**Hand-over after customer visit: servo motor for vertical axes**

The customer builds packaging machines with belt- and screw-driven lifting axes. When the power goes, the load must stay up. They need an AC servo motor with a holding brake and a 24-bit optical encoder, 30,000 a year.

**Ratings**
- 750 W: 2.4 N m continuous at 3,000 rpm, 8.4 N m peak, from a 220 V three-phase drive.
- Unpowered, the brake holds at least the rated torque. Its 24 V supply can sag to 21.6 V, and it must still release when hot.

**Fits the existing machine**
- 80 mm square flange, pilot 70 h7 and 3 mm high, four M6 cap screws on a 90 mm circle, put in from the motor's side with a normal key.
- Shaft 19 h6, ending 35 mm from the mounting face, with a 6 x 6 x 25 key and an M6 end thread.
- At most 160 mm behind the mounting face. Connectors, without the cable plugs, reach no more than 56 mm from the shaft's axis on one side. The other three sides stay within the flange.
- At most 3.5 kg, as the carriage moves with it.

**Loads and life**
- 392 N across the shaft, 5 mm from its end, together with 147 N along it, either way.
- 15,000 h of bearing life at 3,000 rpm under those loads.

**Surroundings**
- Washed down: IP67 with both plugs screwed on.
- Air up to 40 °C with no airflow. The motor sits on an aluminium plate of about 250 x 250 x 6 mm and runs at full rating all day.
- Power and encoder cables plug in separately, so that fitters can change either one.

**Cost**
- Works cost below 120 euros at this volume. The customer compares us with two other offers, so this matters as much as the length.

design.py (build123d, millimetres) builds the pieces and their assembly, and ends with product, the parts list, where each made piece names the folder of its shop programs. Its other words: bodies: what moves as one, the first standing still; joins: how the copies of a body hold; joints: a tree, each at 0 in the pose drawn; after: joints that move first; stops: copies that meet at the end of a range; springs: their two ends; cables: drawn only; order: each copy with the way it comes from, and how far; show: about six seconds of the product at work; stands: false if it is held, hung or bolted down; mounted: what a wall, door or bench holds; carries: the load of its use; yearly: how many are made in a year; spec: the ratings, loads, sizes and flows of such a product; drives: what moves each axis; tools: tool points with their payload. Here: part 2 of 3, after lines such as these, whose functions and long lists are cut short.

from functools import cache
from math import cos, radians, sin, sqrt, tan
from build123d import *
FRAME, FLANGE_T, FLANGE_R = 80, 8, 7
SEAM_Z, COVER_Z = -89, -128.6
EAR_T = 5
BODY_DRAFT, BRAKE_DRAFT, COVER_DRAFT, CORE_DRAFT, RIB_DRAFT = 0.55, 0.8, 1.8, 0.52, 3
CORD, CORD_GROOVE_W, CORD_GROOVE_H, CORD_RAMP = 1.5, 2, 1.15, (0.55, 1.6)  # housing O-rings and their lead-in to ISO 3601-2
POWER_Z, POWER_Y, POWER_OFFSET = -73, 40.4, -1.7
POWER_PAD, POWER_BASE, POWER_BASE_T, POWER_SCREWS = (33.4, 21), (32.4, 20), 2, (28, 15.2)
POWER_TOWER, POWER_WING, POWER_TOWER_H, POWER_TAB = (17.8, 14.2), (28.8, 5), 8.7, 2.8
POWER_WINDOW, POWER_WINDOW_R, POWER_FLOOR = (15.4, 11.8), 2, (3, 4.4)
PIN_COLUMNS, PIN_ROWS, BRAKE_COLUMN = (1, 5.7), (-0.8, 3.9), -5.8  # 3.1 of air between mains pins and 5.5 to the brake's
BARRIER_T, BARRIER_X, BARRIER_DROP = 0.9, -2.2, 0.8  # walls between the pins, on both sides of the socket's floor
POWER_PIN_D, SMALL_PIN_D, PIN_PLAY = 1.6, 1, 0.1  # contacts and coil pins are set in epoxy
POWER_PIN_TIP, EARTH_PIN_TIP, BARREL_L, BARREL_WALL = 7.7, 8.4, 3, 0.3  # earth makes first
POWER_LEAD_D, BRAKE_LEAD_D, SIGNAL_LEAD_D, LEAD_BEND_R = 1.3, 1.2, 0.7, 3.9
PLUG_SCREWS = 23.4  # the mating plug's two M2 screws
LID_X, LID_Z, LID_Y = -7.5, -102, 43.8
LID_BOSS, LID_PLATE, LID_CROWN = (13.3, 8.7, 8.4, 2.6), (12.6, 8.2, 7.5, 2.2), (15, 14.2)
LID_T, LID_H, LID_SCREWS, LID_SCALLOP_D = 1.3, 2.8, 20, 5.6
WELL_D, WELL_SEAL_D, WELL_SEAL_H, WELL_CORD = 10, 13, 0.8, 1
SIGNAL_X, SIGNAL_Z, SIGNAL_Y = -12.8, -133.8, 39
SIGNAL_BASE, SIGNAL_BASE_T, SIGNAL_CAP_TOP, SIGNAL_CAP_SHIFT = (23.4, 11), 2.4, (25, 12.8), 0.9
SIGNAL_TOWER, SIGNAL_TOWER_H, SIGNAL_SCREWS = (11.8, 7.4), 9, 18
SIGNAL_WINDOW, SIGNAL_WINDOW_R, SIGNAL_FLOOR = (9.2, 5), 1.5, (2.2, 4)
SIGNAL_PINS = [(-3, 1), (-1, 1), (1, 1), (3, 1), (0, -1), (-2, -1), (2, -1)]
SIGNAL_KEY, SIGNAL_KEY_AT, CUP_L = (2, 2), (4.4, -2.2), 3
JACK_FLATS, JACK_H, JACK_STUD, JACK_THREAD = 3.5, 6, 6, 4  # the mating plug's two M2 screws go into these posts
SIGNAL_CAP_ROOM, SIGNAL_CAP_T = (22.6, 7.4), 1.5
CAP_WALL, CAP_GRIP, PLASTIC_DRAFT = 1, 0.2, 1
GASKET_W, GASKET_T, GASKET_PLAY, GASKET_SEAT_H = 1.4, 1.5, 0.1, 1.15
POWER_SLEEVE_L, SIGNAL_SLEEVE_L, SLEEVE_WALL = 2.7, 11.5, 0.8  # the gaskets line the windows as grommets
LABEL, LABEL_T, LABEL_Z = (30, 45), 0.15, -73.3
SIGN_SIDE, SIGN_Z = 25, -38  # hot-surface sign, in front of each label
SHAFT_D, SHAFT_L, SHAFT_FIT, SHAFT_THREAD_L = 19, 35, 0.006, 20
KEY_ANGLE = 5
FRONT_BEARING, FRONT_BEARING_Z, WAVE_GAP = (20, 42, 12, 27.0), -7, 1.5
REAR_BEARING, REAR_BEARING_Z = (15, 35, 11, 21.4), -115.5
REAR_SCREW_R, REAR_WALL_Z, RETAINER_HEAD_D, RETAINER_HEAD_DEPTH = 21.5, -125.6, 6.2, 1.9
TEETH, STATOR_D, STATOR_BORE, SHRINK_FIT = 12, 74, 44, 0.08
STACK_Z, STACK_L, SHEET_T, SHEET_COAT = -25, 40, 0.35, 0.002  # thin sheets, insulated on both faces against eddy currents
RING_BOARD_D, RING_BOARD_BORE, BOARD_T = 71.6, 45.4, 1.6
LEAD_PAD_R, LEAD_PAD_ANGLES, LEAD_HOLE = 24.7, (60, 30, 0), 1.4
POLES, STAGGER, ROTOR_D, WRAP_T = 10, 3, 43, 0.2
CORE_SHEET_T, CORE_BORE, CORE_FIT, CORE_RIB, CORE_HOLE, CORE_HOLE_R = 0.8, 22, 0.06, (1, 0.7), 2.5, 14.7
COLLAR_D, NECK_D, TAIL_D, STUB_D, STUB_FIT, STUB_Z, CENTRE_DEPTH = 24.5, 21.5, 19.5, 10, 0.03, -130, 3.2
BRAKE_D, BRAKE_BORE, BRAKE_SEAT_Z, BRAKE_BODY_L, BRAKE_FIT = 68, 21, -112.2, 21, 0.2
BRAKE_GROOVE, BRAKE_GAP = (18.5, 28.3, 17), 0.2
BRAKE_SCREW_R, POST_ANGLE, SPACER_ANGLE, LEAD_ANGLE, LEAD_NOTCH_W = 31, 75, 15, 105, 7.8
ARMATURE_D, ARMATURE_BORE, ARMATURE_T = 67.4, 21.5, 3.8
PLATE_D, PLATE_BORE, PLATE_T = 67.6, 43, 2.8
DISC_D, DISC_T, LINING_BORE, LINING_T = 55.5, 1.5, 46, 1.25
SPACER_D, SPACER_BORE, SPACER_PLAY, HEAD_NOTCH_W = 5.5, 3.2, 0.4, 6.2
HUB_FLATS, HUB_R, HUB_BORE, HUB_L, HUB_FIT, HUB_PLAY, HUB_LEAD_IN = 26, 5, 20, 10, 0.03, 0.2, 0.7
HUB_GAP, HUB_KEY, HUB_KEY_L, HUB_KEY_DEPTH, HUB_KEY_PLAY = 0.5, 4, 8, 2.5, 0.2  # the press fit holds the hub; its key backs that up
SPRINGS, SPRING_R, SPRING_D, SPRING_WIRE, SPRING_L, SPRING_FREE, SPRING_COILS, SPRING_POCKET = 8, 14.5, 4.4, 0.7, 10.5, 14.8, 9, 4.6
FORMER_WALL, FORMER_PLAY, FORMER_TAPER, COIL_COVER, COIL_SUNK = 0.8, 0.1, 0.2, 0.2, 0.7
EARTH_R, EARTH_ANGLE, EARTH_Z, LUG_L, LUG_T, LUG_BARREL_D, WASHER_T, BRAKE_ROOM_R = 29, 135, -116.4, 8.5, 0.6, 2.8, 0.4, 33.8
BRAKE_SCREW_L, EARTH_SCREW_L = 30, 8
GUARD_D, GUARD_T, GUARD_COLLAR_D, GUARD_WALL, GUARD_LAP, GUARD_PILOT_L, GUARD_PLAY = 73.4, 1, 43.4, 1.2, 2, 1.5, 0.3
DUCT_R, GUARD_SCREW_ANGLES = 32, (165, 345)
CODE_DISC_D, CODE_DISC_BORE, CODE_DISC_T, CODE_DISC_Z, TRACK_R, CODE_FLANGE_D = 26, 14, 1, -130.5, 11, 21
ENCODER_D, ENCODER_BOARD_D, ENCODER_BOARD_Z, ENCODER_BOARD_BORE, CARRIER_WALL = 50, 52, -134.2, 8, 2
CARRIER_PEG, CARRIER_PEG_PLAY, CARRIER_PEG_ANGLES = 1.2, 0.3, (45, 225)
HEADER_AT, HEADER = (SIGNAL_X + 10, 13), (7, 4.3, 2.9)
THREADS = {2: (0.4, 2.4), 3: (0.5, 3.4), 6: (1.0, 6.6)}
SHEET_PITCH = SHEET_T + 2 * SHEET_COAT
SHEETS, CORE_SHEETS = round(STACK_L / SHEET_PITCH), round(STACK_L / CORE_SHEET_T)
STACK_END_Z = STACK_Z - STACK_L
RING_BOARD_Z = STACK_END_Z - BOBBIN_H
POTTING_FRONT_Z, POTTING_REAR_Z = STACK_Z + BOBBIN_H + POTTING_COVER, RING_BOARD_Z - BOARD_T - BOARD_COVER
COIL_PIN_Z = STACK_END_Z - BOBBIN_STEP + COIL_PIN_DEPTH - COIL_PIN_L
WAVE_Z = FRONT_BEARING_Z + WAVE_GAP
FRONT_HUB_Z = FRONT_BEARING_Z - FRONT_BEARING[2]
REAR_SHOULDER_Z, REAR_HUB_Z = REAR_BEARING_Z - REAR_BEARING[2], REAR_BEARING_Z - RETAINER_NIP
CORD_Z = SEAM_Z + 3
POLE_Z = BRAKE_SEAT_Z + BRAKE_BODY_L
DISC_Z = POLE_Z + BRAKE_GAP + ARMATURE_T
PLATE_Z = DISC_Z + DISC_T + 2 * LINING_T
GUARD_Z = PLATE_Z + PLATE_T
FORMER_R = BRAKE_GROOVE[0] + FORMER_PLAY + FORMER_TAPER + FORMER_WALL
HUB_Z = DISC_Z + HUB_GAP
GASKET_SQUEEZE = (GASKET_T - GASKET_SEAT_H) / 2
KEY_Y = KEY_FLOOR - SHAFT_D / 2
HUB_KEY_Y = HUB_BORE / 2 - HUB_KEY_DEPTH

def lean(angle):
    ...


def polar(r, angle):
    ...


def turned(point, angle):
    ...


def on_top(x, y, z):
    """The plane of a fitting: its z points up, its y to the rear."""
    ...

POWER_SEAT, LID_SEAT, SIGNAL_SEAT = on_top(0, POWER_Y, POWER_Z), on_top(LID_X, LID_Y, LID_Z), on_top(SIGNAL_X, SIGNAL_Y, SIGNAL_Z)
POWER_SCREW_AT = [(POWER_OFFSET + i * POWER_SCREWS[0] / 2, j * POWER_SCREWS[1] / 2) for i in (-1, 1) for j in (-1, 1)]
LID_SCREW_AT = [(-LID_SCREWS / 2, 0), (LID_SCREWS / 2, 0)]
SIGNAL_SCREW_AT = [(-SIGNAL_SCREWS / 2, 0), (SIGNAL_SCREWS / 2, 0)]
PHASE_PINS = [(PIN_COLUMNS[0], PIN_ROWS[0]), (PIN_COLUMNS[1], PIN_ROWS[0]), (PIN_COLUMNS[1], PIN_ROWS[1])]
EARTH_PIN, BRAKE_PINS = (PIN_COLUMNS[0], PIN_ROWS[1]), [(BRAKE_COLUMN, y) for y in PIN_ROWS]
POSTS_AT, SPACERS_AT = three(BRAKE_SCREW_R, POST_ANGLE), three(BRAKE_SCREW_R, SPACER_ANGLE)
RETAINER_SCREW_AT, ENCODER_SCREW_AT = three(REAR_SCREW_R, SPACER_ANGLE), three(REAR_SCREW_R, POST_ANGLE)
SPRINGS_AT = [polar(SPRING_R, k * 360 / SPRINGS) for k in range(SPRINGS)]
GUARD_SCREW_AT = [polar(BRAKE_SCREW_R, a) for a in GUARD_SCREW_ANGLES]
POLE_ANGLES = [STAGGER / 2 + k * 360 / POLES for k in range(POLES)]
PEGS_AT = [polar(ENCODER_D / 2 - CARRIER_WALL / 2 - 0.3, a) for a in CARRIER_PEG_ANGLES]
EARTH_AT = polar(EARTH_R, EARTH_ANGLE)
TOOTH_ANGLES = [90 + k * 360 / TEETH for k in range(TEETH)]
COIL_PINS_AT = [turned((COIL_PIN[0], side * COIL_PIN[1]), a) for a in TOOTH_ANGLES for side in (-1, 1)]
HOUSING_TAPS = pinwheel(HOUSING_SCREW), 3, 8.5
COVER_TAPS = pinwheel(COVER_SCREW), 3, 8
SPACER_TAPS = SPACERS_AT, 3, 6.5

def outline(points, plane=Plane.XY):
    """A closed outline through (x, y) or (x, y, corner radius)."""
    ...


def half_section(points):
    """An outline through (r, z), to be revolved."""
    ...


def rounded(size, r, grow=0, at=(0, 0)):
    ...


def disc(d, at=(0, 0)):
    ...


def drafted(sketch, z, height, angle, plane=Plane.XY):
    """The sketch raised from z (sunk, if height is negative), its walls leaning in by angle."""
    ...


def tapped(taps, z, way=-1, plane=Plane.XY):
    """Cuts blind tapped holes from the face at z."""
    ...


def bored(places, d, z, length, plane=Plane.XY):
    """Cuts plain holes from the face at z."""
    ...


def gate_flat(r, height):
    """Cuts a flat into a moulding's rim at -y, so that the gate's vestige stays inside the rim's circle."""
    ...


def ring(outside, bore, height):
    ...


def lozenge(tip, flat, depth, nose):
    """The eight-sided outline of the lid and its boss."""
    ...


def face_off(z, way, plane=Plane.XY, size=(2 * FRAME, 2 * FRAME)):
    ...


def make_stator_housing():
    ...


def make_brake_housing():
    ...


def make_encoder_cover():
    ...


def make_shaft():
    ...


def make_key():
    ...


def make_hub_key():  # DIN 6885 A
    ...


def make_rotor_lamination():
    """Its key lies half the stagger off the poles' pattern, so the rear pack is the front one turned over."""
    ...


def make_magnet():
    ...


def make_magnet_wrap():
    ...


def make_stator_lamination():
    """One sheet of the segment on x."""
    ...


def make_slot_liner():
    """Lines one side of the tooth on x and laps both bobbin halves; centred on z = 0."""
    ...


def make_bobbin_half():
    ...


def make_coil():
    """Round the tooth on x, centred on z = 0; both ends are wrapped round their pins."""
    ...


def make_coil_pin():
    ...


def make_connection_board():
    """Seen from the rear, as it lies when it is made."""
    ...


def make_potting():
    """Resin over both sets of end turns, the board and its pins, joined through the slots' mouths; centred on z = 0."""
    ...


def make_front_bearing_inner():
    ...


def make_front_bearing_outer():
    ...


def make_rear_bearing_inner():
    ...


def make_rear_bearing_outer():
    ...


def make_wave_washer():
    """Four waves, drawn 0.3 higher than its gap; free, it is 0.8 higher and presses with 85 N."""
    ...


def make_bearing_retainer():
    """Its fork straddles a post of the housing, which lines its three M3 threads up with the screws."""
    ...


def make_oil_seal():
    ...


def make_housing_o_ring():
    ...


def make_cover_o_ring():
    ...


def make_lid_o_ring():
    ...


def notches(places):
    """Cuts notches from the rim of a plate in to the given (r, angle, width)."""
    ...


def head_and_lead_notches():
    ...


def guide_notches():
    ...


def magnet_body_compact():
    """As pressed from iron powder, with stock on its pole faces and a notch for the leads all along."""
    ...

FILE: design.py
def make_magnet_body():
    with BuildPart() as body:
        add(magnet_body_compact())
        face_off(BRAKE_BODY_L, 1)
        bored(SPRINGS_AT, SPRING_POCKET, BRAKE_BODY_L, BRAKE_GAP - SPRING_L)
        bored(POSTS_AT, THREADS[3][1], 0, BRAKE_BODY_L)
        tapped(SPACER_TAPS, BRAKE_BODY_L)
    return body.part


def make_coil_former():
    inner, outer, depth = BRAKE_GROOVE
    bore, top = inner + FORMER_PLAY, depth - COIL_SUNK
    with BuildPart() as former:
        revolve(half_section([(bore, 0), (outer - FORMER_PLAY, 0), (outer - FORMER_PLAY, FORMER_WALL), (FORMER_R + FORMER_TAPER, FORMER_WALL, 0.4),
                              (FORMER_R, top), (bore + FORMER_TAPER, top)]), Axis.Z)
        gate_flat(outer - FORMER_PLAY, FORMER_WALL)
    return former.part


def make_brake_coil():
    rim, top = BRAKE_GROOVE[1] - COIL_COVER, BRAKE_GROOVE[2] - COIL_SUNK
    with BuildPart() as coil:
        revolve(half_section([(FORMER_R + FORMER_TAPER, FORMER_WALL, 0.4), (rim, FORMER_WALL), (rim, top), (FORMER_R, top)]), Axis.Z)
    return coil.part


def make_brake_potting():
    inner, outer, depth = BRAKE_GROOVE
    top = depth - COIL_SUNK
    with BuildPart() as resin:
        revolve(half_section([(inner, top), (outer - COIL_COVER, top), (outer - COIL_COVER, FORMER_WALL), (outer, FORMER_WALL), (outer, depth - 0.3), (inner, depth - 0.3)]), Axis.Z)
        with BuildSketch():
            with PolarLocations(outer, 1, LEAD_ANGLE):
                Rectangle(4, LEAD_NOTCH_W)
        extrude(amount=top, mode=Mode.SUBTRACT)
    return resin.part


def make_brake_spring():
    return ring(SPRING_D, SPRING_D - 2 * SPRING_WIRE, SPRING_L)


def make_armature():
    with BuildPart() as plate:
        with BuildSketch():
            Circle(ARMATURE_D / 2)
            Circle(ARMATURE_BORE / 2, mode=Mode.SUBTRACT)
            notches(head_and_lead_notches() + guide_notches())
        extrude(amount=ARMATURE_T)
    return plate.part


def make_counter_plate():
    with BuildPart() as plate:
        with BuildSketch():
            Circle(PLATE_D / 2)
            Circle(PLATE_BORE / 2, mode=Mode.SUBTRACT)
            notches(head_and_lead_notches())
        extrude(amount=PLATE_T)
        bored(SPACERS_AT, THREADS[3][1], 0, PLATE_T)
        bored(GUARD_SCREW_AT, 2, 0, PLATE_T)
    return plate.part


def duct_outline(inset):
    """A trough for the earth and brake leads, open toward the housing."""
    r, rim = (LEAD_NOTCH_W - 2 * GUARD_PLAY) / 2 - inset, 10 * bool(inset) + PLATE_D / 2 - 0.2
    with BuildSketch() as sketch:
        with Locations(Rot(0, 0, LEAD_ANGLE)):
            with Locations((DUCT_R + 10, 0)):
                SlotCenterToCenter(20, 2 * r)
            Rectangle(2 * rim, FRAME, mode=Mode.INTERSECT)
    return sketch.sketch


def make_lead_guard():
    """On the counter plate, z = 0: the collar reaches into the stator's resin, the duct runs back past disc and armature."""
    collar, pilot, bore = GUARD_COLLAR_D / 2, (PLATE_BORE - GUARD_PLAY) / 2, GUARD_COLLAR_D / 2 - GUARD_WALL - 0.3
    top, duct = POTTING_REAR_Z + GUARD_LAP - GUARD_Z, POLE_Z + 0.5 - GUARD_Z
    slope = top * lean(PLASTIC_DRAFT)
    with BuildPart() as guard:
        revolve(half_section([
            (bore, 0), (bore + 0.05, -GUARD_PILOT_L), (pilot - 0.3, -GUARD_PILOT_L), (pilot, 0.3 - GUARD_PILOT_L), (pilot, 0), (GUARD_D / 2, 0), (GUARD_D / 2, GUARD_T),
            (collar, GUARD_T, 0.5), (collar - slope, top, 0.5), (bore + slope, top)]), Axis.Z)
        gate_flat(GUARD_D / 2, GUARD_T)
        add(drafted(duct_outline(0), 0, duct, CORE_DRAFT))
        add(drafted(duct_outline(GUARD_T), duct, GUARD_T - duct, CORE_DRAFT), mode=Mode.SUBTRACT)
        bored(POSTS_AT + SPACERS_AT, HEAD_NOTCH_W, 0, GUARD_T)
        bored(GUARD_SCREW_AT, THREADS[2][1], 0, GUARD_T)
    return guard.part


def make_brake_spacer():  # ground in graded lengths and picked to set the gap
    return ring(SPACER_D, SPACER_BORE, PLATE_Z - POLE_Z)


def make_disc_core():
    with BuildPart() as core:
        with BuildSketch():
            Circle(DISC_D / 2)
            RectangleRounded(HUB_FLATS + HUB_PLAY, HUB_FLATS + HUB_PLAY, HUB_R, mode=Mode.SUBTRACT)
        extrude(amount=DISC_T)
    return core.part


def make_brake_lining(stock=0):
    return ring(DISC_D, LINING_BORE, LINING_T + stock)


def brake_hub(bore):
    with BuildPart() as hub:
        with BuildSketch():
            RectangleRounded(HUB_FLATS, HUB_FLATS, HUB_R, rotation=45)
            Circle(bore / 2, mode=Mode.SUBTRACT)
            with Locations((0, HUB_KEY_Y + HUB_KEY / 2 + 0.2)):
                RectangleRounded(HUB_KEY + HUB_KEY_PLAY, HUB_KEY, 0.15, mode=Mode.SUBTRACT)
        extrude(amount=HUB_L)
        chamfer(hub.faces().sort_by(Axis.Z)[0].outer_wire().edges(), HUB_LEAD_IN)
    return hub.part


def make_brake_hub():
    return brake_hub(HUB_BORE)


# Encoder

def encoder_hub_profile():
    """(r, z) outside, from the disc's spigot to the face that clamps the bearing."""
    spigot, flange, nose = CODE_DISC_BORE / 2 - 0.02, CODE_FLANGE_D / 2, TAIL_D / 2
    tip = CODE_DISC_Z - 1.5
    return [(spigot - 0.3, tip), (spigot, tip + 0.3), (spigot, CODE_DISC_Z), (flange, CODE_DISC_Z), (flange, CODE_DISC_Z + 1.5), (nose, CODE_DISC_Z + 2.75), (nose, REAR_SHOULDER_Z)]


def make_encoder_hub():
    outside, r, hole = encoder_hub_profile(), STUB_D / 2, THREADS[3][1] / 2
    with BuildPart() as hub:
        revolve(half_section([(hole, outside[0][1]), *outside, (r + 0.3, REAR_SHOULDER_Z), (r, REAR_SHOULDER_Z - 0.3), (r, STUB_Z - 0.3), (hole, STUB_Z - 0.3)]), Axis.Z)
    return hub.part


def make_code_disc():  # its track is centred on the turning shaft under a microscope before the glue cures
    return ring(CODE_DISC_D, CODE_DISC_BORE, CODE_DISC_T)


def from_rear(places):
    return [(-x, y) for x, y in places]


def make_encoder_carrier():
    """Seen from the rear; it stands on z = 0."""
    r, height = ENCODER_D / 2, COVER_Z - ENCODER_BOARD_Z
    slope = height * lean(PLASTIC_DRAFT)
    with BuildPart() as carrier:
        revolve(half_section([(r - CARRIER_WALL - 0.5, 0), (r, 0), (r - slope, height), (r - CARRIER_WALL - 0.5 + slope, height)]), Axis.Z)
        gate_flat(r, height)
        for place in from_rear(ENCODER_SCREW_AT):
            add(drafted(disc(5, place), 0, height, PLASTIC_DRAFT))
        for place in from_rear(PEGS_AT):
            add(drafted(disc(CARRIER_PEG, place), height, BOARD_T, PLASTIC_DRAFT))
        bored(from_rear(ENCODER_SCREW_AT), THREADS[2][1], 0, height)
    return carrier.part


def make_encoder_board():
    """Seen from the rear."""
    with BuildPart() as board:
        add(ring(ENCODER_BOARD_D, ENCODER_BOARD_BORE, BOARD_T))
        bored(from_rear(ENCODER_SCREW_AT), THREADS[2][1], 0, BOARD_T)
        bored(from_rear(PEGS_AT), CARRIER_PEG + CARRIER_PEG_PLAY, 0, BOARD_T)
    return board.part


def make_harness_header():  # JST SH, five ways, side entry
    w, length, h = HEADER
    with BuildPart() as header:
        Box(w, length, h, align=(Align.CENTER, Align.MAX, Align.MIN))
        with Locations((0, 0, 0.5)):
            Box(w - 1, length - 1.3, h - 1, align=(Align.CENTER, Align.MAX, Align.MIN), mode=Mode.SUBTRACT)
    return header.part


def make_harness_plug():
    w, length, h = HEADER
    with BuildPart() as plug:
        with Locations((0, 0, 0.5)):
            Box(w - 1, length - 1.3, h - 1, align=(Align.CENTER, Align.MAX, Align.MIN))
        with Locations((0, 0, 0.1)):
            Box(w, 2, h - 0.1, align=(Align.CENTER, Align.MIN, Align.MIN))
    return plug.part


# Sockets, lid and caps; z = 0 is the face that they are screwed to

def gasket_seat(window, r):
    return rounded(window, r, GASKET_W + 2 * GASKET_PLAY)


def sleeve(window, r, length, inset):
    """A window's taper from the gasket's top to the sleeve's end, inset all round."""
    top = GASKET_SEAT_H + GASKET_SQUEEZE
    size = [s - 2 * inset + 2 * top * lean(RIB_DRAFT) for s in window]
    return drafted(rounded(size, r - inset / 2), top, -top - length, RIB_DRAFT)


def gasket(window, r, length):
    with BuildPart() as seal:
        extrude(Plane.XY.offset(-GASKET_SQUEEZE) * rounded(window, r, GASKET_PLAY + GASKET_W), GASKET_T)
        add(sleeve(window, r, length, 0))
        add(sleeve(window, r, length, SLEEVE_WALL), mode=Mode.SUBTRACT)
    return seal.part


def make_power_gasket():
    return gasket(POWER_WINDOW, POWER_WINDOW_R, POWER_SLEEVE_L)


def make_signal_gasket():
    return gasket(SIGNAL_WINDOW, SIGNAL_WINDOW_R, SIGNAL_SLEEVE_L)


def cross(grow):
    """The outline of the power socket's tower with its two screw posts."""
    (w, d), (span, post) = [[s / 2 + grow for s in size] for size in (POWER_TOWER, POWER_WING)]
    quarter = [(span, post, 0.8 + grow), (w, post, 1.6 - grow), (w, d, 0.8 + grow)]
    half = quarter + [(-x, y, r) for x, y, r in reversed(quarter)]
    return outline(half + [(-x, -y, r) for x, y, r in half])


def barriers(half_x, half_y):
    """The walls between the power socket's pins; they lie off its middle, and so key the plug."""
    x, y = sum(PIN_COLUMNS) / 2, sum(PIN_ROWS) / 2
    with BuildSketch() as sketch:
        with Locations((BARRIER_X, 0), (x, 0)):
            Rectangle(BARRIER_T, 2 * half_y)
        with Locations((BARRIER_X, y)):
            Rectangle(half_x - BARRIER_X, BARRIER_T, align=(Align.MIN, Align.CENTER))
    return sketch.sketch


def make_power_socket():
    half_x, half_y = (size / 2 for size in POWER_WINDOW)
    with BuildPart() as socket:
        add(drafted(rounded(POWER_BASE, 2.5, at=(POWER_OFFSET, 0)), 0, POWER_BASE_T, 2))
        add(drafted(cross(0), POWER_BASE_T, POWER_TOWER_H - POWER_BASE_T, PLASTIC_DRAFT))
        add(drafted(rounded(POWER_WINDOW, 1), POWER_TOWER_H, POWER_FLOOR[1] - POWER_TOWER_H, PLASTIC_DRAFT), mode=Mode.SUBTRACT)
        add(drafted(rounded(POWER_WINDOW, POWER_WINDOW_R), 0, POWER_FLOOR[0], 2), mode=Mode.SUBTRACT)
        extrude(gasket_seat(POWER_WINDOW, POWER_WINDOW_R), GASKET_SEAT_H, mode=Mode.SUBTRACT)
        add(drafted(barriers(half_x + 0.3, half_y + 0.3), POWER_FLOOR[1], EARTH_PIN_TIP + 0.1 - POWER_FLOOR[1], CORE_DRAFT))
        add(drafted(barriers(half_x - SLEEVE_WALL - 0.2, half_y - SLEEVE_WALL - 0.2), POWER_FLOOR[0], -POWER_FLOOR[0] - BARRIER_DROP, CORE_DRAFT))
        bored(POWER_SCREW_AT, THREADS[2][1], 0, POWER_BASE_T)
        bored([(-PLUG_SCREWS / 2, 0), (PLUG_SCREWS / 2, 0)], 1.7, POWER_TOWER_H, -6)
        bored([*PHASE_PINS, EARTH_PIN], POWER_PIN_D + PIN_PLAY, 0, POWER_FLOOR[1])
        bored(BRAKE_PINS, SMALL_PIN_D + PIN_PLAY, 0, POWER_FLOOR[1])
    return socket.part


def make_power_cap():
    skirt, (span, post) = POWER_TOWER_H - POWER_BASE_T - 0.2, POWER_WING
    with BuildPart() as cap:
        add(drafted(cross(CAP_WALL), POWER_TOWER_H, -skirt, PLASTIC_DRAFT))
        with BuildSketch() as top:
            add(cross(CAP_WALL))
            add(rounded((2 * POWER_TAB + 2, post + 2 * CAP_WALL), 1, at=(1 - span / 2 - CAP_WALL, 0)))  # pull tab
        add(drafted(top.sketch, POWER_TOWER_H, CAP_WALL, 5))
        add(drafted(cross(-CAP_GRIP), POWER_BASE_T, POWER_TOWER_H - POWER_BASE_T, PLASTIC_DRAFT), mode=Mode.SUBTRACT)
    return cap.part


def make_signal_socket():
    with BuildPart() as socket:
        add(drafted(rounded(SIGNAL_BASE, 1.2, at=(0, -0.3)), 0, SIGNAL_BASE_T, 2))
        add(drafted(rounded(SIGNAL_TOWER, 1.2), SIGNAL_BASE_T, SIGNAL_TOWER_H - SIGNAL_BASE_T, PLASTIC_DRAFT))
        add(drafted(rounded(SIGNAL_WINDOW, 0.6, 0.15), SIGNAL_TOWER_H, SIGNAL_FLOOR[1] - SIGNAL_TOWER_H, PLASTIC_DRAFT), mode=Mode.SUBTRACT)
        add(drafted(rounded(SIGNAL_WINDOW, SIGNAL_WINDOW_R), 0, SIGNAL_FLOOR[0], 2), mode=Mode.SUBTRACT)
        extrude(gasket_seat(SIGNAL_WINDOW, SIGNAL_WINDOW_R), GASKET_SEAT_H, mode=Mode.SUBTRACT)
        # Two keys stop a plug that is turned round above the pins
        for side in (-1, 1):
            add(drafted(rounded(SIGNAL_KEY, 0.4, at=(side * SIGNAL_KEY_AT[0], SIGNAL_KEY_AT[1])), SIGNAL_FLOOR[1], SIGNAL_TOWER_H - SIGNAL_FLOOR[1], PLASTIC_DRAFT))
        bored(SIGNAL_SCREW_AT, 2.2, 0, SIGNAL_BASE_T)
        bored(SIGNAL_PINS, SMALL_PIN_D + PIN_PLAY, 0, SIGNAL_FLOOR[1])
    return socket.part


def make_signal_cap():
    with BuildPart() as cap:
        add(drafted(rounded(SIGNAL_CAP_ROOM, 1, CAP_WALL), SIGNAL_TOWER_H, SIGNAL_BASE_T + 0.3 - SIGNAL_TOWER_H, PLASTIC_DRAFT))
        add(drafted(rounded(SIGNAL_CAP_TOP, 1.5, at=(0, -SIGNAL_CAP_SHIFT)), SIGNAL_TOWER_H, SIGNAL_CAP_T, 5))
        # Room for the tower, which it grips, and for the two posts
        add(drafted(rounded(SIGNAL_CAP_ROOM, 1), SIGNAL_BASE_T, 2, PLASTIC_DRAFT), mode=Mode.SUBTRACT)
        add(drafted(rounded(SIGNAL_TOWER, 1.2, -CAP_GRIP), SIGNAL_BASE_T, SIGNAL_TOWER_H - SIGNAL_BASE_T, PLASTIC_DRAFT), mode=Mode.SUBTRACT)
        for side in (-1, 1):
            add(drafted(rounded((4.7, SIGNAL_TOWER[1] - 0.1), 0.5, at=(side * (SIGNAL_CAP_ROOM[0] / 2 - 2.45), 0)), SIGNAL_BASE_T, SIGNAL_TOWER_H - SIGNAL_BASE_T, PLASTIC_DRAFT), mode=Mode.SUBTRACT)
    return cap.part


def make_lid():
    with BuildPart() as lid:
        add(drafted(lozenge(*LID_PLATE), 0, LID_T, 3))
        add(drafted(rounded(LID_CROWN, 2), LID_T, LID_H - LID_T, 5))
        fillet(lid.faces().sort_by(Axis.Z)[-1].edges(), 0.4)
        for place in LID_SCREW_AT:
            add(drafted(disc(LID_SCALLOP_D + 0.3, place), LID_H, LID_T - LID_H, 5), mode=Mode.SUBTRACT)
        add(drafted(disc(WELL_D - 0.1), 0, -1.6, 2))  # lip inside the O-ring
        add(drafted(disc(WELL_D - 2.3), -1.6, 1.6 + LID_H - LID_T, 2), mode=Mode.SUBTRACT)
        bored(LID_SCREW_AT, THREADS[2][1], 0, LID_T)
    return lid.part


def crimp_contact(d, tip, lead):
    """A pin whose barrel is crimped on its lead and stops under the socket's floor."""
    r, barrel, floor = d / 2, lead / 2 + BARREL_WALL, POWER_FLOOR[0]
    with BuildPart() as pin:
        revolve(half_section([(0, floor - 0.4), (lead / 2, floor - 0.4), (lead / 2, floor - BARREL_L), (barrel, floor - BARREL_L), (barrel, floor),
                              (r, floor), (r, tip, 0.8 * r), (0, tip)]), Axis.Z)
    return pin.part


def make_power_contact():
    return crimp_contact(POWER_PIN_D, POWER_PIN_TIP, POWER_LEAD_D + 0.1)


def make_earth_contact():
    return crimp_contact(POWER_PIN_D, EARTH_PIN_TIP, POWER_LEAD_D + 0.1)


def make_brake_contact():
    return crimp_contact(SMALL_PIN_D, POWER_PIN_TIP, BRAKE_LEAD_D)

def make_signal_contact():
    """A pin with a solder cup, and a collar that stops on the socket's floor."""
    r, collar, cup, (under, floor) = SMALL_PIN_D / 2, SMALL_PIN_D / 2 + 0.3, SIGNAL_LEAD_D / 2, SIGNAL_FLOOR
    with BuildPart() as pin:
        revolve(half_section([(0, under - 0.4), (cup, under - 0.4), (cup, under - CUP_L), (r, under - CUP_L), (r, floor), (collar, floor), (collar, floor + 0.6),
                              (r, floor + 0.6), (r, SIGNAL_TOWER_H - 1.5, 0.8 * r), (0, SIGNAL_TOWER_H - 1.5)]), Axis.Z)
    return pin.part


def make_jack_post():  # M2, male below and female above
    with BuildPart() as post:
        with BuildSketch():
            RegularPolygon(JACK_FLATS / 2, 6, major_radius=False, rotation=30)
        extrude(amount=JACK_H)
        extrude(disc(2), -JACK_STUD)
        bored([(0, 0)], 2, JACK_H, -JACK_THREAD)
    return post.part


def make_earth_lug():
    with BuildPart() as lug:
        with BuildSketch():
            Circle(2.8)
            Rectangle(6, 2.6, align=(Align.MIN, Align.CENTER))
            Circle(1.6, mode=Mode.SUBTRACT)
        extrude(amount=LUG_T)
        with BuildSketch(Plane.YZ.offset(LUG_L - 4)):
            with Locations((0, LUG_BARREL_D / 2)):
                Circle(LUG_BARREL_D / 2)
        extrude(amount=4)
    return lug.part


def make_toothed_washer():  # DIN 6797 A
    with BuildPart() as washer:
        with BuildSketch():
            Circle(3)
            Circle(1.6, mode=Mode.SUBTRACT)
            with PolarLocations(3, 6):
                Rectangle(1.4, 1, mode=Mode.SUBTRACT)
        extrude(amount=WASHER_T)
    return washer.part


def make_label():
    with BuildPart() as label:
        extrude(rounded(LABEL, 1), LABEL_T)
    return label.part


def make_hot_sign():
    """A triangle whose tip points to the rear."""
    with BuildPart() as sign:
        extrude(outline([(*polar(SIGN_SIDE / sqrt(3), a), 1.5) for a in (60, 180, 300)]), LABEL_T, dir=(0, 0, 1))
    return sign.part


# Screws: the head's underside is z = 0

def screw(d, length, head):
    with BuildPart() as piece:
        tip = 0.6 * THREADS[d][0]
        revolve(half_section([(0, -length), (d / 2 - tip, -length), (d / 2, tip - length), (d / 2, 0), *head]), Axis.Z)
    return piece.part


def socket_screw(d, length, head, key, depth):
    with BuildPart() as piece:
        add(screw(d, length, head))
        with BuildSketch(Plane.XY.offset(head[-1][1])):
            RegularPolygon(key / 2, 6, major_radius=False)
        extrude(amount=-depth, mode=Mode.SUBTRACT)
    return piece.part


def cap_screw(d, length):
    """ISO 4762."""
    r, key = {3: (2.75, 2.5)}[d]
    return socket_screw(d, length, [(r, 0), (r, d, 0.1 * d), (0, d)], key, d / 2)


def button_screw(d, length):
    """ISO 7380."""
    r, h = 0.95 * d, 0.55 * d
    return socket_screw(d, length, [(r, 0), (r, 0.2 * h), (0.72 * r, h, 0.7 * d), (0, h)], {3: 2}[d], 0.35 * d)


def pan_screw(d, length):
    """ISO 7045."""
    r, h = {2: (2, 1.6), 3: (2.8, 2.4)}[d]
    with BuildPart() as piece:
        add(screw(d, length, [(r, 0), (r, h, 0.55 * h), (0, h)]))
        for plane in (Plane.XZ, Plane.YZ):
            extrude(outline([(-0.58 * r, h), (0, 0.15 * h), (0.58 * r, h)], plane), 0.12 * d, both=True, mode=Mode.SUBTRACT)
    return piece.part


def make_housing_screw():
    return cap_screw(3, 12)


def make_cover_screw():
    return button_screw(3, 12)


def make_brake_screw():
    return cap_screw(3, BRAKE_SCREW_L)


def make_plate_screw():
    return button_screw(3, 16)


def make_retainer_screw():
    return button_screw(3, 14)


def make_hub_screw():
    return button_screw(3, 8)


def make_earth_screw():
    return pan_screw(3, EARTH_SCREW_L)


def make_lid_screw():
    return pan_screw(2, 6)


def make_small_screw():
    return pan_screw(2, 4)


def make_encoder_screw():
    return pan_screw(2, 12)


# Places in the product: the shaft lies along x, the flange stands on the floor
MOTOR = Plane((0, 0, FRAME / 2), x_dir=(0, 1, 0), z_dir=(1, 0, 0)).location
ROTOR = MOTOR * Rot(0, 0, KEY_ANGLE)
POWER, LID, SIGNAL = (MOTOR * seat.location for seat in (POWER_SEAT, LID_SEAT, SIGNAL_SEAT))
FLIP = Rot(0, 180, 0)
STATOR, CORE = (frame * Pos(0, 0, STACK_Z - STACK_L / 2) for frame in (MOTOR, ROTOR))
PACKS = [CORE, CORE * FLIP]
BRAKE_FLOOR = MOTOR * Pos(0, 0, POLE_Z - BRAKE_GROOVE[2])
ENCODER_HUB_END = ROTOR * Pos(0, 0, encoder_hub_profile()[0][1]) * FLIP
HARNESS = MOTOR * Pos(*HEADER_AT, ENCODER_BOARD_Z - BOARD_T) * Rot(180, 0, 0)
LABELS, SIGNS = ([MOTOR * Rot(0, 0, a) * Pos(-FRAME / 2 - z * lean(BODY_DRAFT), 0, z) * Rot(0, -90 - BODY_DRAFT, 0) for a in (0, 180)] for z in (LABEL_Z, SIGN_Z))

if __name__ == "__main__":
    stator_sheet, rotor_sheet, bobbin, coil, coil_pin, magnet = make_stator_lamination(), make_rotor_lamination(), make_bobbin_half(), make_coil(), make_coil_pin(), make_magnet()
    liner, spring, spacer, lining, washer, label, sign = make_slot_liner(), make_brake_spring(), make_brake_spacer(), make_brake_lining(), make_toothed_washer(), make_label(), make_hot_sign()
    power_contact, brake_contact, signal_contact = make_power_contact(), make_brake_contact(), make_signal_contact()
    housing_screw, cover_screw, brake_screw, plate_screw = make_housing_screw(), make_cover_screw(), make_brake_screw(), make_plate_screw()
    retainer_screw, lid_screw, small_screw, encoder_screw, jack_post = make_retainer_screw(), make_lid_screw(), make_small_screw(), make_encoder_screw(), make_jack_post()
    assembly = Compound(children=[
        MOTOR * make_stator_housing(),  # Stator housing-1
        MOTOR * make_brake_housing(),  # Brake housing-1
        MOTOR * make_encoder_cover(),  # Encoder cover-1
        *[MOTOR * Rot(0, 0, a) * Pos(0, 0, STACK_Z - (k + 1) * SHEET_PITCH + SHEET_COAT) * stator_sheet for a in TOOTH_ANGLES for k in range(SHEETS)],  # Stator lamination
        *[STATOR * Rot(0, 0, a) * Rot(side, 0, 0) * liner for a in TOOTH_ANGLES for side in (0, 180)],  # Slot liner
        *[STATOR * Rot(0, 0, a) * Rot(end, 0, 0) * Pos(0, 0, STACK_L / 2) * bobbin for end in (0, 180) for a in TOOTH_ANGLES],  # Bobbin half
        *[STATOR * Rot(0, 0, a) * coil for a in TOOTH_ANGLES],  # Stator coil
        *[MOTOR * Pos(*p, COIL_PIN_Z) * coil_pin for p in COIL_PINS_AT],  # Coil pin
        MOTOR * Pos(0, 0, RING_BOARD_Z) * FLIP * make_connection_board(),  # Connection board-1
        STATOR * make_potting(),  # Stator potting-1
        ROTOR * make_shaft(),  # Shaft-1
        ROTOR * on_top(0, KEY_Y, SHAFT_L).location * make_key(),  # Key-1
        *[pack * Pos(0, 0, k * CORE_SHEET_T) * rotor_sheet for pack in PACKS for k in range(CORE_SHEETS // 2)],  # Rotor lamination
        *[pack * Rot(0, 0, a) * magnet for pack in PACKS for a in POLE_ANGLES],  # Rotor magnet
        ROTOR * Pos(0, 0, STACK_END_Z) * make_magnet_wrap(),  # Magnet wrap-1
        ROTOR * Pos(0, 0, FRONT_HUB_Z) * make_front_bearing_inner(),  # Front bearing inner ring-1
        MOTOR * Pos(0, 0, FRONT_HUB_Z) * make_front_bearing_outer(),  # Front bearing outer ring-1
        MOTOR * Pos(0, 0, WAVE_Z - WAVE_GAP / 2) * make_wave_washer(),  # Wave washer-1
        MOTOR * make_oil_seal(),  # Oil seal-1
        ROTOR * Pos(0, 0, REAR_SHOULDER_Z) * make_rear_bearing_inner(),  # Rear bearing inner ring-1
        MOTOR * Pos(0, 0, REAR_SHOULDER_Z) * make_rear_bearing_outer(),  # Rear bearing outer ring-1
        MOTOR * Pos(0, 0, REAR_BEARING_Z) * make_bearing_retainer(),  # Bearing retainer-1
        *[MOTOR * Pos(*p, COVER_Z + RETAINER_HEAD_DEPTH) * FLIP * retainer_screw for p in RETAINER_SCREW_AT],  # Retainer screw
        MOTOR * Pos(0, 0, BRAKE_SEAT_Z) * make_magnet_body(),  # Brake magnet body-1
        BRAKE_FLOOR * make_coil_former(),  # Brake coil former-1
        BRAKE_FLOOR * make_brake_coil(),  # Brake coil-1
        BRAKE_FLOOR * make_brake_potting(),  # Brake potting-1
        *[MOTOR * Pos(*p, POLE_Z + BRAKE_GAP - SPRING_L) * spring for p in SPRINGS_AT],  # Brake spring
        MOTOR * Pos(0, 0, POLE_Z + BRAKE_GAP) * make_armature(),  # Brake armature-1
        *[MOTOR * Pos(*p, POLE_Z) * spacer for p in SPACERS_AT],  # Brake spacer
        ROTOR * Pos(0, 0, DISC_Z + LINING_T) * Rot(0, 0, 45) * make_disc_core(),  # Brake disc-1
        *[ROTOR * Pos(0, 0, z) * lining for z in (DISC_Z, PLATE_Z - LINING_T)],  # Brake lining
        MOTOR * Pos(0, 0, PLATE_Z) * make_counter_plate(),  # Brake counter plate-1
        *[MOTOR * Pos(*p, GUARD_Z) * plate_screw for p in SPACERS_AT],  # Counter plate screw
        MOTOR * Pos(0, 0, GUARD_Z) * make_lead_guard(),  # Lead guard-1
        *[MOTOR * Pos(*p, GUARD_Z + GUARD_T) * small_screw for p in GUARD_SCREW_AT],  # Guard screw
        *[MOTOR * Pos(*p, POLE_Z) * brake_screw for p in POSTS_AT],  # Brake screw
        ROTOR * Pos(0, 0, HUB_Z) * make_brake_hub(),  # Brake hub-1
        ROTOR * on_top(0, HUB_KEY_Y, HUB_Z + HUB_L / 2).location * make_hub_key(),  # Hub key-1
        MOTOR * Pos(*EARTH_AT, EARTH_Z) * Rot(0, 0, EARTH_ANGLE - 90) * make_earth_lug(),  # Earth lug-1
        MOTOR * Pos(*EARTH_AT, EARTH_Z + LUG_T) * washer,  # Toothed washer-1
        MOTOR * Pos(*EARTH_AT, EARTH_Z + LUG_T + WASHER_T) * make_earth_screw(),  # Earth screw-1
        MOTOR * Pos(0, 0, CORD_Z) * make_housing_o_ring(),  # Housing O-ring-1
        *[MOTOR * Pos(*p, SEAM_Z - EAR_T) * FLIP * housing_screw for p in HOUSING_TAPS[0]],  # Housing screw
        ROTOR * make_encoder_hub(),  # Encoder hub-1
        ROTOR * Pos(0, 0, CODE_DISC_Z - CODE_DISC_T) * make_code_disc(),  # Code disc-1
        ENCODER_HUB_END * washer,  # Toothed washer-2
        ENCODER_HUB_END * Pos(0, 0, WASHER_T) * make_hub_screw(),  # Encoder hub screw-1
        MOTOR * Pos(0, 0, COVER_Z) * FLIP * make_encoder_carrier(),  # Encoder carrier-1
        MOTOR * Pos(0, 0, ENCODER_BOARD_Z) * FLIP * make_encoder_board(),  # Encoder board-1
        *[MOTOR * Pos(*p, ENCODER_BOARD_Z - BOARD_T) * FLIP * encoder_screw for p in ENCODER_SCREW_AT],  # Encoder screw
        HARNESS * make_harness_header(),  # Harness header-1
        HARNESS * make_harness_plug(),  # Harness plug-1
        MOTOR * Pos(0, 0, COVER_Z - CORD_GROOVE_H / 2) * make_cover_o_ring(),  # Cover O-ring-1
        *[MOTOR * Pos(*p, COVER_Z - EAR_T) * FLIP * cover_screw for p in COVER_TAPS[0]],  # Cover screw
        POWER * make_power_socket(),  # Power socket-1
        POWER * make_power_gasket(),  # Power socket gasket-1
        *[POWER * Pos(*p) * power_contact for p in PHASE_PINS],  # Power contact
        POWER * Pos(*EARTH_PIN) * make_earth_contact(),  # Earth contact-1
        *[POWER * Pos(*p) * brake_contact for p in BRAKE_PINS],  # Brake contact
        *[POWER * Pos(*p, POWER_BASE_T) * small_screw for p in POWER_SCREW_AT],  # Power socket screw
        POWER * make_power_cap(),  # Power socket cap-1
        LID * make_lid(),  # Brake lead lid-1
        LID * Pos(0, 0, -WELL_SEAL_H / 2) * make_lid_o_ring(),  # Lid O-ring-1
        *[LID * Pos(*p, LID_T) * lid_screw for p in LID_SCREW_AT],  # Lid screw
        SIGNAL * make_signal_socket(),  # Encoder socket-1
        SIGNAL * make_signal_gasket(),  # Encoder socket gasket-1
        *[SIGNAL * Pos(*p) * signal_contact for p in SIGNAL_PINS],  # Encoder contact
        *[SIGNAL * Pos(*p, SIGNAL_BASE_T) * jack_post for p in SIGNAL_SCREW_AT],  # Encoder jack post
        SIGNAL * make_signal_cap(),  # Encoder socket cap-1
        *[place * label for place in LABELS],  # Label
        *[place * sign for place in SIGNS],  # Hot-surface sign
    ])


FRONT, REAR, UP, DOWN = [1, 0, 0], [-1, 0, 0], [0, 0, 1], [0, 0, -1]
BLACK = "#303236"


def place(x, y, z):
    """A point of the motor's frame in the product's."""
    return [round(z, 2), round(x, 2), round(y + FRAME / 2, 2)]


def copies(name, count, first=1):
    return [f"{name}-{k}" for k in range(first, first + count)]


def put(names, way=None, travel=30, **words):
    step = {"put": [names] if isinstance(names, str) else names, **words}
    return {**step, "from": way, "travel": travel} if way else step


def wire(d, colour, *points):
    """An insulated lead through (x, y, z, heading) in the motor's frame."""
    return {"d": d, "finish": f"{colour} plastic", "through": [["frame", place(x, y, z), [way[2], way[0], way[1]]] for x, y, z, way in points]}


def barrel(pin):
    """Into a power socket's contact from below."""
    return [(*POWER_SEAT.from_local_coords((*pin, POWER_FLOOR[0] - depth)), (0, 1, 0)) for depth in (BARREL_L, 0.4)]


def over_rim(pin, slant=0):
    """From behind the stator's resin, in an S over its rim, to a contact of the front row; it comes in slanting along x."""
    (x, y, z, _), (run, rise) = barrel(pin)[0], polar(LEAD_BEND_R, 60)
    step = LEAD_BEND_R - run
    return [(x - 4 * slant, y - 2 * rise, z - 2 * step, (slant, 1, 0)), (x - slant, y - rise, z - step, (slant / 2, *polar(1, 60))), *barrel(pin)]


def through_sleeve(pin, slant):
    """Straight up to a contact of the rear row."""
    return [(pin[0] - slant, POWER_Y - POWER_SLEEVE_L, POWER_Z - pin[1], (slant, 1, 0)), *barrel(pin)]


def phase_lead(angle, swing, r, angles, colour, last):
    """Out of the resin, swung from the radial way, and round the guard's collar at radius r; the bow is its slack."""
    (x, y), (u, v), z = polar(LEAD_PAD_R, angle), polar(LEAD_BEND_R, angle + swing), POTTING_REAR_Z + 0.3
    bow = [(*polar(r, a), POTTING_REAR_Z - 3, (*polar(1, a + 90), 0)) for a in angles]
    return wire(POWER_LEAD_D, colour, (x, y, RING_BOARD_Z - BOARD_T, (0, 0, -1)), (x, y, z, (0, 0, -1)), (x + u, y + v, z - LEAD_BEND_R, (u, v, 0)), *bow, *last)


def earth_lead():
    x, y = turned((DUCT_R - 0.4, -1.5), LEAD_ANGLE)
    return wire(POWER_LEAD_D, "#9ac21e", (*turned((EARTH_R, -LUG_L), EARTH_ANGLE), EARTH_Z + LUG_BARREL_D / 2, (*polar(1, EARTH_ANGLE - 90), 0)),
                (x - 3.2, y - 1.4, BRAKE_SEAT_Z - 1.6, (1, 0.5, 0.6)), (x, y, BRAKE_SEAT_Z + 3, (0, 0, 1)), (x, y, GUARD_Z - 0.2, (0, 0, 1)),
                (x + 2.8, y + 2.8, POWER_Z - EARTH_PIN[1], (1, 0.8, 0)), *through_sleeve(EARTH_PIN, 0.5))


def brake_lead(x, colour, last):
    """Out of the coil, through its loop of slack under the lid, and forward along the duct."""
    loop, top, run = 3 * BRAKE_LEAD_D, LID_Y - 6, DUCT_R - 2.2
    return wire(BRAKE_LEAD_D, colour, (x, sqrt((BRAKE_GROOVE[1] - COIL_COVER) ** 2 - x ** 2), LID_Z - loop, (0, 1, 0)), (x, top, LID_Z - loop, (0, 1, 0)), (x, top + loop, LID_Z, (0, 0, 1)),
                (x, top, LID_Z + loop, (0, -1, 0)), (x, run + loop, LID_Z + loop, (0, -1, 0)), (x, run, LID_Z + 2 * loop, (0, 0, 1)), (x, run, GUARD_Z - 0.4, (0, 0, 1)), *last)


def signal_lead(way, pin, colour):
    """Its U-turn lets the cover come 30 mm off, to reach the plug."""
    x, y, z = SIGNAL_X + way, HEADER_AT[1] - 2, ENCODER_BOARD_Z - BOARD_T - 1.4
    turn, rim = (HEADER_AT[0] - SIGNAL_X) / 2 - way, sqrt((ENCODER_BOARD_D / 2) ** 2 - x ** 2)
    cup = [(*SIGNAL_SEAT.from_local_coords((*pin, SIGNAL_FLOOR[0] - depth)), (0, 1, 0)) for depth in (CUP_L, 0.4)]
    return wire(SIGNAL_LEAD_D, colour, (x + 2 * turn, y, z, (0, -1, 0)), (x + turn, y - turn, z, (-1, 0, 0)), (x, y, z, (0, 1, 0)), (x, rim - 1.2, z + 0.5, (0, 1, 0.25)),
                (x, SIGNAL_Y - SIGNAL_SLEEVE_L + 1, SIGNAL_Z - 0.3, (0, 1, 0.1)), *cup)


def batches(names, size):
    return [names[k:k + size] for k in range(0, len(names), size)]


def stacked(sheets, way):
    return [put(sheets[0]), *[put(sheet, way, 5) for sheet in sheets[1:]]]


def made(folder, material, finish):
    return {"folder": folder, "material": material, "finish": finish}


def bought(name, material, finish, grams, **words):
    return {"bought": name, "material": material, "finish": finish, "grams": grams, **words}


def rolling_screw(head, length, grams):
    thread = {"male": True, "d": 3, "pitch": -THREADS[3][0], "from": [0, 0, 0], "to": [0, 0, -length]}
    return bought(f"thread-rolling {head} screw DIN 7500 M3x{length}", "case-hardening steel 16MnCr5", "zinc steel", grams, threads=[thread])


STATOR_SHEETS, ROTOR_SHEETS, MAGNETS = copies("Stator lamination", TEETH * SHEETS), copies("Rotor lamination", CORE_SHEETS), copies("Rotor magnet", 2 * POLES)
SEGMENTS, ROTOR_PACKS = batches(STATOR_SHEETS, SHEETS), batches(ROTOR_SHEETS, CORE_SHEETS // 2)
FRONT_BOBBINS, REAR_BOBBINS = batches(copies("Bobbin half", 2 * TEETH), TEETH)
LINERS, COILS, COIL_PINS, LININGS = copies("Slot liner", 2 * TEETH), copies("Stator coil", TEETH), copies("Coil pin", 2 * TEETH), copies("Brake lining", 2)
POWER_CONTACTS, SIGNAL_CONTACTS = [*copies("Power contact", 3), "Earth contact-1", *copies("Brake contact", 2)], copies("Encoder contact", len(SIGNAL_PINS))
KEY_WAY = [0, *polar(1, 90 + KEY_ANGLE)]
CASTING, MOULDING = f"{BLACK} paint", "#26272b plastic"  # the mounting face and the pilot's rim are turned bright after painting

product = {
    "name": "AC servo motor with brake, 80 mm frame, 750 W",
    "yearly": 30000,
    "pieces": {
        # The screws in tapped holes carry a locking patch, and both bearings are shielded and greased for life
        "Stator housing": made("stator_housing", "aluminium A380", CASTING),
        "Brake housing": made("brake_housing", "aluminium A380", CASTING),
        "Encoder cover": made("encoder_cover", "aluminium A380", CASTING),
        "Stator lamination": made("stator_lamination", "electrical steel M270-35A", "steel"),  # non-oriented strip to EN 10106, bought with C5 insulation on both faces
        "Slot liner": bought("aramid insulating paper 0.25 mm, class H", "aramid paper", "#e6dcc0 plastic", 0.2),
        "Bobbin half": made("bobbin_half", "PBT-GF30 V0", "white plastic"),
        "Stator coil": bought("enamelled copper winding wire 0.8 mm, class H, 44 turns, 4.3 A", "copper", "copper", 22.2),
        "Coil pin": bought("terminal pin 1 x 7.2, tinned", "brass C260", "tin", 0.05),
        "Connection board": made("connection_board", "FR4", "green plastic"),
        "Stator potting": bought("filled epoxy potting resin, class F", "epoxy resin", "#d9d4c5 plastic", 39),
        "Shaft": made("shaft", "steel C45", "steel"),
        "Key": made("key", "steel C45", "steel"),
        "Rotor lamination": made("rotor_lamination", "steel DC01", "steel"),  # plain sheet, since the rotor sees nearly steady flux
        "Rotor magnet": bought("NdFeB arc magnet N48UH 10.6 x 3 x 20, nickel plated", "neodymium", "nickel", 3.9),
        "Magnet wrap": bought("aramid banding tape 0.2 mm, resin impregnated", "aramid fibre", "#c9a63c plastic", 1.5),
        "Front bearing inner ring": {"bought": "BEARING 6004", "grams": 18},
        "Front bearing outer ring": {"bought": "BEARING 6004", "grams": 51},
        "Wave washer": bought("wave washer for 42 mm bearing, 34.2 x 41.2 x 0.4, free height 2.3", "spring steel", "blackened steel", 1.3, flexible=True),
        "Oil seal": bought("radial shaft seal 20 x 26 x 4 with dust lip, FKM", "rubber FKM", "#573634 rubber", 1.6),
        "Rear bearing inner ring": {"bought": "BEARING 6202", "grams": 12},
        "Rear bearing outer ring": {"bought": "BEARING 6202", "grams": 33},
        "Bearing retainer": made("bearing_retainer", "steel DC01", "zinc steel"),
        "Retainer screw": {"bought": "ISO7380 M3x14"},
        "Brake magnet body": made("magnet_body", "sintered steel", "blackened steel"),  # pure iron powder, for its soft magnetism
        "Brake coil former": made("coil_former", "PBT-GF30 V0", "white plastic"),
        "Brake coil": bought("self-bonding copper winding wire 0.26 mm, 1450 turns, 24 V 8 W", "copper", "copper", 103),  # 29 layers of 50 turns, 0.295 over the enamel: 59 % copper
        "Brake potting": bought("filled epoxy potting resin, black", "epoxy resin", "black plastic", 2),
        "Brake spring": made("brake_spring", "spring steel", "steel"),
        "Brake armature": made("armature", "steel DC01", "nickel"),
        "Brake spacer": made("brake_spacer", "free-cutting steel 11SMnPb30", "nickel"),
        "Brake disc": made("disc_core", "stainless steel 304", "stainless steel"),
        "Brake lining": made("brake_lining", "bakelite", "#5b4a38 plastic"),
        "Brake counter plate": made("counter_plate", "steel DC01", "nickel"),
        "Counter plate screw": {"bought": "ISO7380 M3x16"},
        "Lead guard": made("lead_guard", "PBT-GF30 V0", "white plastic"),
        "Guard screw": {"bought": "ISO7045 M2x4"},
        "Brake screw": rolling_screw("socket cap", BRAKE_SCREW_L, 1.9),
        "Brake hub": made("brake_hub", "sintered steel", "steel"),
        "Hub key": bought("parallel key DIN 6885 A 4 x 4 x 8", "steel C45", "steel", 0.9),
        "Earth lug": bought("crimp ring terminal M3, 0.75 mm2, tinned", "copper", "tin", 0.3),
        "Toothed washer": bought("toothed lock washer DIN 6797 A 3.2", "spring steel", "zinc steel", 0.05),
        "Earth screw": rolling_screw("pan head", EARTH_SCREW_L, 0.7),
        "Housing O-ring": {"bought": "ORING 71x1.5", "material": "rubber NBR"},
        "Housing screw": {"bought": "ISO4762 M3x12", "finish": "blackened steel"},
        "Encoder hub": made("encoder_hub", "aluminium 6061-T6", "aluminium"),
        "Code disc": bought("reflective glass code disc 26 x 14 x 1, absolute and incremental tracks", "glass", "chrome", 0.9),
        "Encoder hub screw": {"bought": "ISO7380 M3x8"},
        "Encoder carrier": made("encoder_carrier", "PPS-GF40", "black plastic"),
        "Encoder board": made("encoder_board", "FR4", "green plastic"),
        "Encoder screw": {"bought": "ISO7045 M2x12"},
        "Harness header": bought("JST SM05B-SRSS-TB header, 5 ways", "PA6", "#e8e0c8 plastic", 0.1),
        "Harness plug": bought("JST SHR-05V-S plug, 5 ways", "PBT-GF30", "white plastic", 0.1),
        "Cover O-ring": {"bought": "ORING 64x1.5", "material": "rubber NBR"},
        "Cover screw": {"bought": "ISO7380 M3x12", "finish": "blackened steel"},
        "Power socket": made("power_socket", "PBT-GF30 V0", MOULDING),
        "Power socket gasket": made("power_gasket", "silicone", "black rubber"),  # an insulating grade, since its sleeve is the barrier between the phase contacts and the housing
        "Power contact": bought("crimp pin contact 1.6 x 7.7 for 0.5 mm2, 16 A, gold plated", "brass C360", "gold", 0.13),
        "Earth contact": bought("crimp pin contact 1.6 x 8.4 for 0.5 mm2, first make, 16 A, gold plated", "brass C360", "gold", 0.14),
        "Brake contact": bought("crimp pin contact 1 x 7.7 for 0.2 mm2, 5 A, gold plated", "brass C360", "gold", 0.07),
        "Power socket screw": {"bought": "ISO7045 M2x4", "finish": "blackened steel"},
        "Power socket cap": made("power_cap", "TPE", MOULDING),
        "Brake lead lid": made("lid", "PBT-GF30 V0", MOULDING),
        "Lid O-ring": {"bought": "ORING 10x1", "material": "rubber NBR"},
        "Lid screw": {"bought": "ISO7045 M2x6", "finish": "blackened steel"},
        "Encoder socket": made("signal_socket", "PBT-GF30 V0", MOULDING),
        "Encoder socket gasket": made("signal_gasket", "rubber NBR", "black rubber"),
        "Encoder contact": bought("solder cup pin contact 1 x 8.3, 3 A, gold plated", "brass C360", "gold", 0.05),
        "Encoder jack post": bought("hexagon jack post M2 male and female, 3.5 across flats x 6", "brass C360", "nickel", 0.6, threads=[
            {"male": True, "d": 2, "pitch": THREADS[2][0], "from": [0, 0, 0], "to": [0, 0, -JACK_STUD]},
            {"male": False, "d": 2, "pitch": THREADS[2][0], "from": [0, 0, JACK_H], "to": [0, 0, JACK_H - JACK_THREAD]}]),
        "Encoder socket cap": made("signal_cap", "TPE", MOULDING),
        "Label": made("label", "PET", "#dcecf8 plastic"),
        "Hot-surface sign": bought("self-adhesive hot-surface warning sign ISO 7010 W017, 25 mm", "PET", "#f2c200 plastic", 0.05),
    },
    "bodies": {
        "frame": ["Stator housing-1"],
        # The lined disc turns with the hub but floats along it, and so comes clear of both plates when the brake opens
        "rotor": ["Shaft-1", "Key-1", *ROTOR_SHEETS, *MAGNETS, "Magnet wrap-1", "Front bearing inner ring-1", "Rear bearing inner ring-1", "Brake hub-1", "Hub key-1",
                  "Brake disc-1", *LININGS, "Encoder hub-1", "Code disc-1", "Toothed washer-2", "Encoder hub screw-1"],
        "armature": ["Brake armature-1"],
    },
    "joins": [
        *[[a, b, "crimp"] for stack in SEGMENTS + ROTOR_PACKS for a, b in zip(stack, stack[1:])],
        *[[stack[SHEETS // 2], "Stator housing-1", "glue"] for stack in SEGMENTS],
        *[[part, "Stator potting-1", "glue"] for part in FRONT_BOBBINS + REAR_BOBBINS + COILS + [stack[end] for stack in SEGMENTS for end in (0, -1)] + ["Connection board-1"]],
        *[[liner, COILS[k // 2], "glue"] for k, liner in enumerate(LINERS)],  # by the potting resin, which soaks the slots
        *[join for k, pin in enumerate(COIL_PINS) for join in ([pin, REAR_BOBBINS[k // 2], "glue"], [pin, COILS[k // 2], "solder"], [pin, "Connection board-1", "solder"])],
        *[[sheet, "Shaft-1", "press"] for sheet in ROTOR_SHEETS],
        *[[magnet, ROTOR_PACKS[k // POLES][CORE_SHEETS // 4], "glue"] for k, magnet in enumerate(MAGNETS)],
        *[["Magnet wrap-1", magnet, "glue"] for magnet in MAGNETS],
        *[[part, "Shaft-1", "press"] for part in ("Key-1", "Hub key-1", "Brake hub-1", "Front bearing inner ring-1", "Rear bearing inner ring-1", "Encoder hub-1")],
        *[[lining, "Brake disc-1", "glue"] for lining in LININGS],
        ["Code disc-1", "Encoder hub-1", "glue"],
        ["Oil seal-1", "Stator housing-1", "press"],
        *[["Brake potting-1", part, "glue"] for part in ("Brake magnet body-1", "Brake coil-1", "Brake coil former-1")],
        ["Harness header-1", "Encoder board-1", "solder"],
        ["Harness plug-1", "Harness header-1", "press"],
        *[[pin, "Power socket-1", "glue"] for pin in POWER_CONTACTS],
        *[[pin, "Encoder socket-1", "glue"] for pin in SIGNAL_CONTACTS],
        *[[f"{socket} cap-1", f"{socket}-1", "press"] for socket in ("Power socket", "Encoder socket")],
        *[[label, "Stator housing-1", "glue"] for label in copies("Label", 2) + copies("Hot-surface sign", 2)],
    ],
    "joints": [
        {"name": "brake", "type": "slide", "on": "frame", "moves": "armature", "at": place(0, 0, POLE_Z), "axis": REAR, "range": [0, BRAKE_GAP]},
        {"name": "shaft", "type": "hinge", "on": "frame", "moves": "rotor", "at": place(0, 0, 0), "axis": FRONT, "after": {"brake": BRAKE_GAP}},
    ],
    "stops": [
        {"joint": "brake", "at": 0, "between": ["Brake armature-1", "Brake lining-1"]},
        {"joint": "brake", "at": BRAKE_GAP, "between": ["Brake armature-1", "Brake magnet body-1"]},
    ],
    "springs": [{"copy": f"Brake spring-{k}", "from": ["frame", place(*p, POLE_Z + BRAKE_GAP - SPRING_L)], "to": ["armature", place(*p, POLE_Z + BRAKE_GAP)]} for k, p in enumerate(SPRINGS_AT, 1)],
    "drives": [
        {"joint": "shaft", "by": ["Stator coil-1", "Rotor magnet-1"], "rated": 2.4, "peak": 8.4, "speed": 18000, "brake": True},
    ],
    "tools": [{"on": "Shaft-1", "at": place(0, 0, SHAFT_L - 5), "payload_kg": 40}],

    # Every rail comes from the servo drive's cabinet, where the stop button drops the main contactor and the brake's supply.
    # The cabinet's breaker and the drive's overload trip protect the winding; the motor holds no fuse.
    # Motor: 3 x 220 V, 4.3 A rated, 15.8 A peak, from the drive's inverter; power contacts 1 to 3; red, white and black leads of 0.5 mm2, potted in at the connection board.
    # Earth: the long contact; yellow-green lead of 0.5 mm2 to the lug on its own screw.
    # Brake: 24 V, 0.33 A, from a supply of its own through the drive's brake relay; brake contacts A and B; brown and blue double-insulated leads to the coil.
    # Encoder: 5 V, 0.15 A, from the drive's encoder port; harness of 5 V, ground, shield and the RS-485 pair; the board makes its own 3.3 V.
    # This variant counts no turns without power, so the socket's two battery contacts stay free.
    # The leads have their true length: their bows let the contacts be drawn 5 mm further out of the window, to be set in the socket.
    "cables": [
        phase_lead(LEAD_PAD_ANGLES[0], 95, 24, [84], "red", [(-1.6, 28.2, POTTING_REAR_Z - 2, (0, 1, 0.2)), *over_rim(PHASE_PINS[0], 0.3)]),
        phase_lead(LEAD_PAD_ANGLES[1], 25, 31.5, [48], "white", [(12.5, 27.6, POTTING_REAR_Z - 2, (-1, 0.3, 0.1)), *over_rim(PHASE_PINS[1], -0.2)]),
        phase_lead(LEAD_PAD_ANGLES[2], 0, 34, [14, 34, 54, 70], "black", through_sleeve(PHASE_PINS[2], -0.3)),
        earth_lead(),
        brake_lead(LID_X - 0.5, "brown", over_rim(BRAKE_PINS[0], 0.2)),
        brake_lead(LID_X - 1.7, "blue", [(LID_X - 1, 33.5, POWER_Z - PIN_ROWS[1] - 0.2, (0.45, 1, 0.1)), *through_sleeve(BRAKE_PINS[1], 0.3)]),
        *[signal_lead(way, SIGNAL_PINS[k], colour) for way, k, colour in zip(range(-2, 3), (0, 1, 4, 2, 3), ("red", "black", "grey", "white", "orange"))],
    ],
    "order": [
        # Each segment is stacked in the die, insulated and wound by itself, while both its sides lie open
        *[{"group": f"segment {k + 1}", "steps": [
            *stacked(stack, REAR), put(FRONT_BOBBINS[k], FRONT, 10), put(REAR_BOBBINS[k], REAR, 10),
            *[put(LINERS[2 * k + n], [0, *polar(1, TOOTH_ANGLES[k] + side)], 10) for n, side in enumerate((90, -90))],
            put(COIL_PINS[2 * k:2 * k + 2], REAR, 10), put(COILS[k], in_place="wound")]} for k, stack in enumerate(SEGMENTS)],
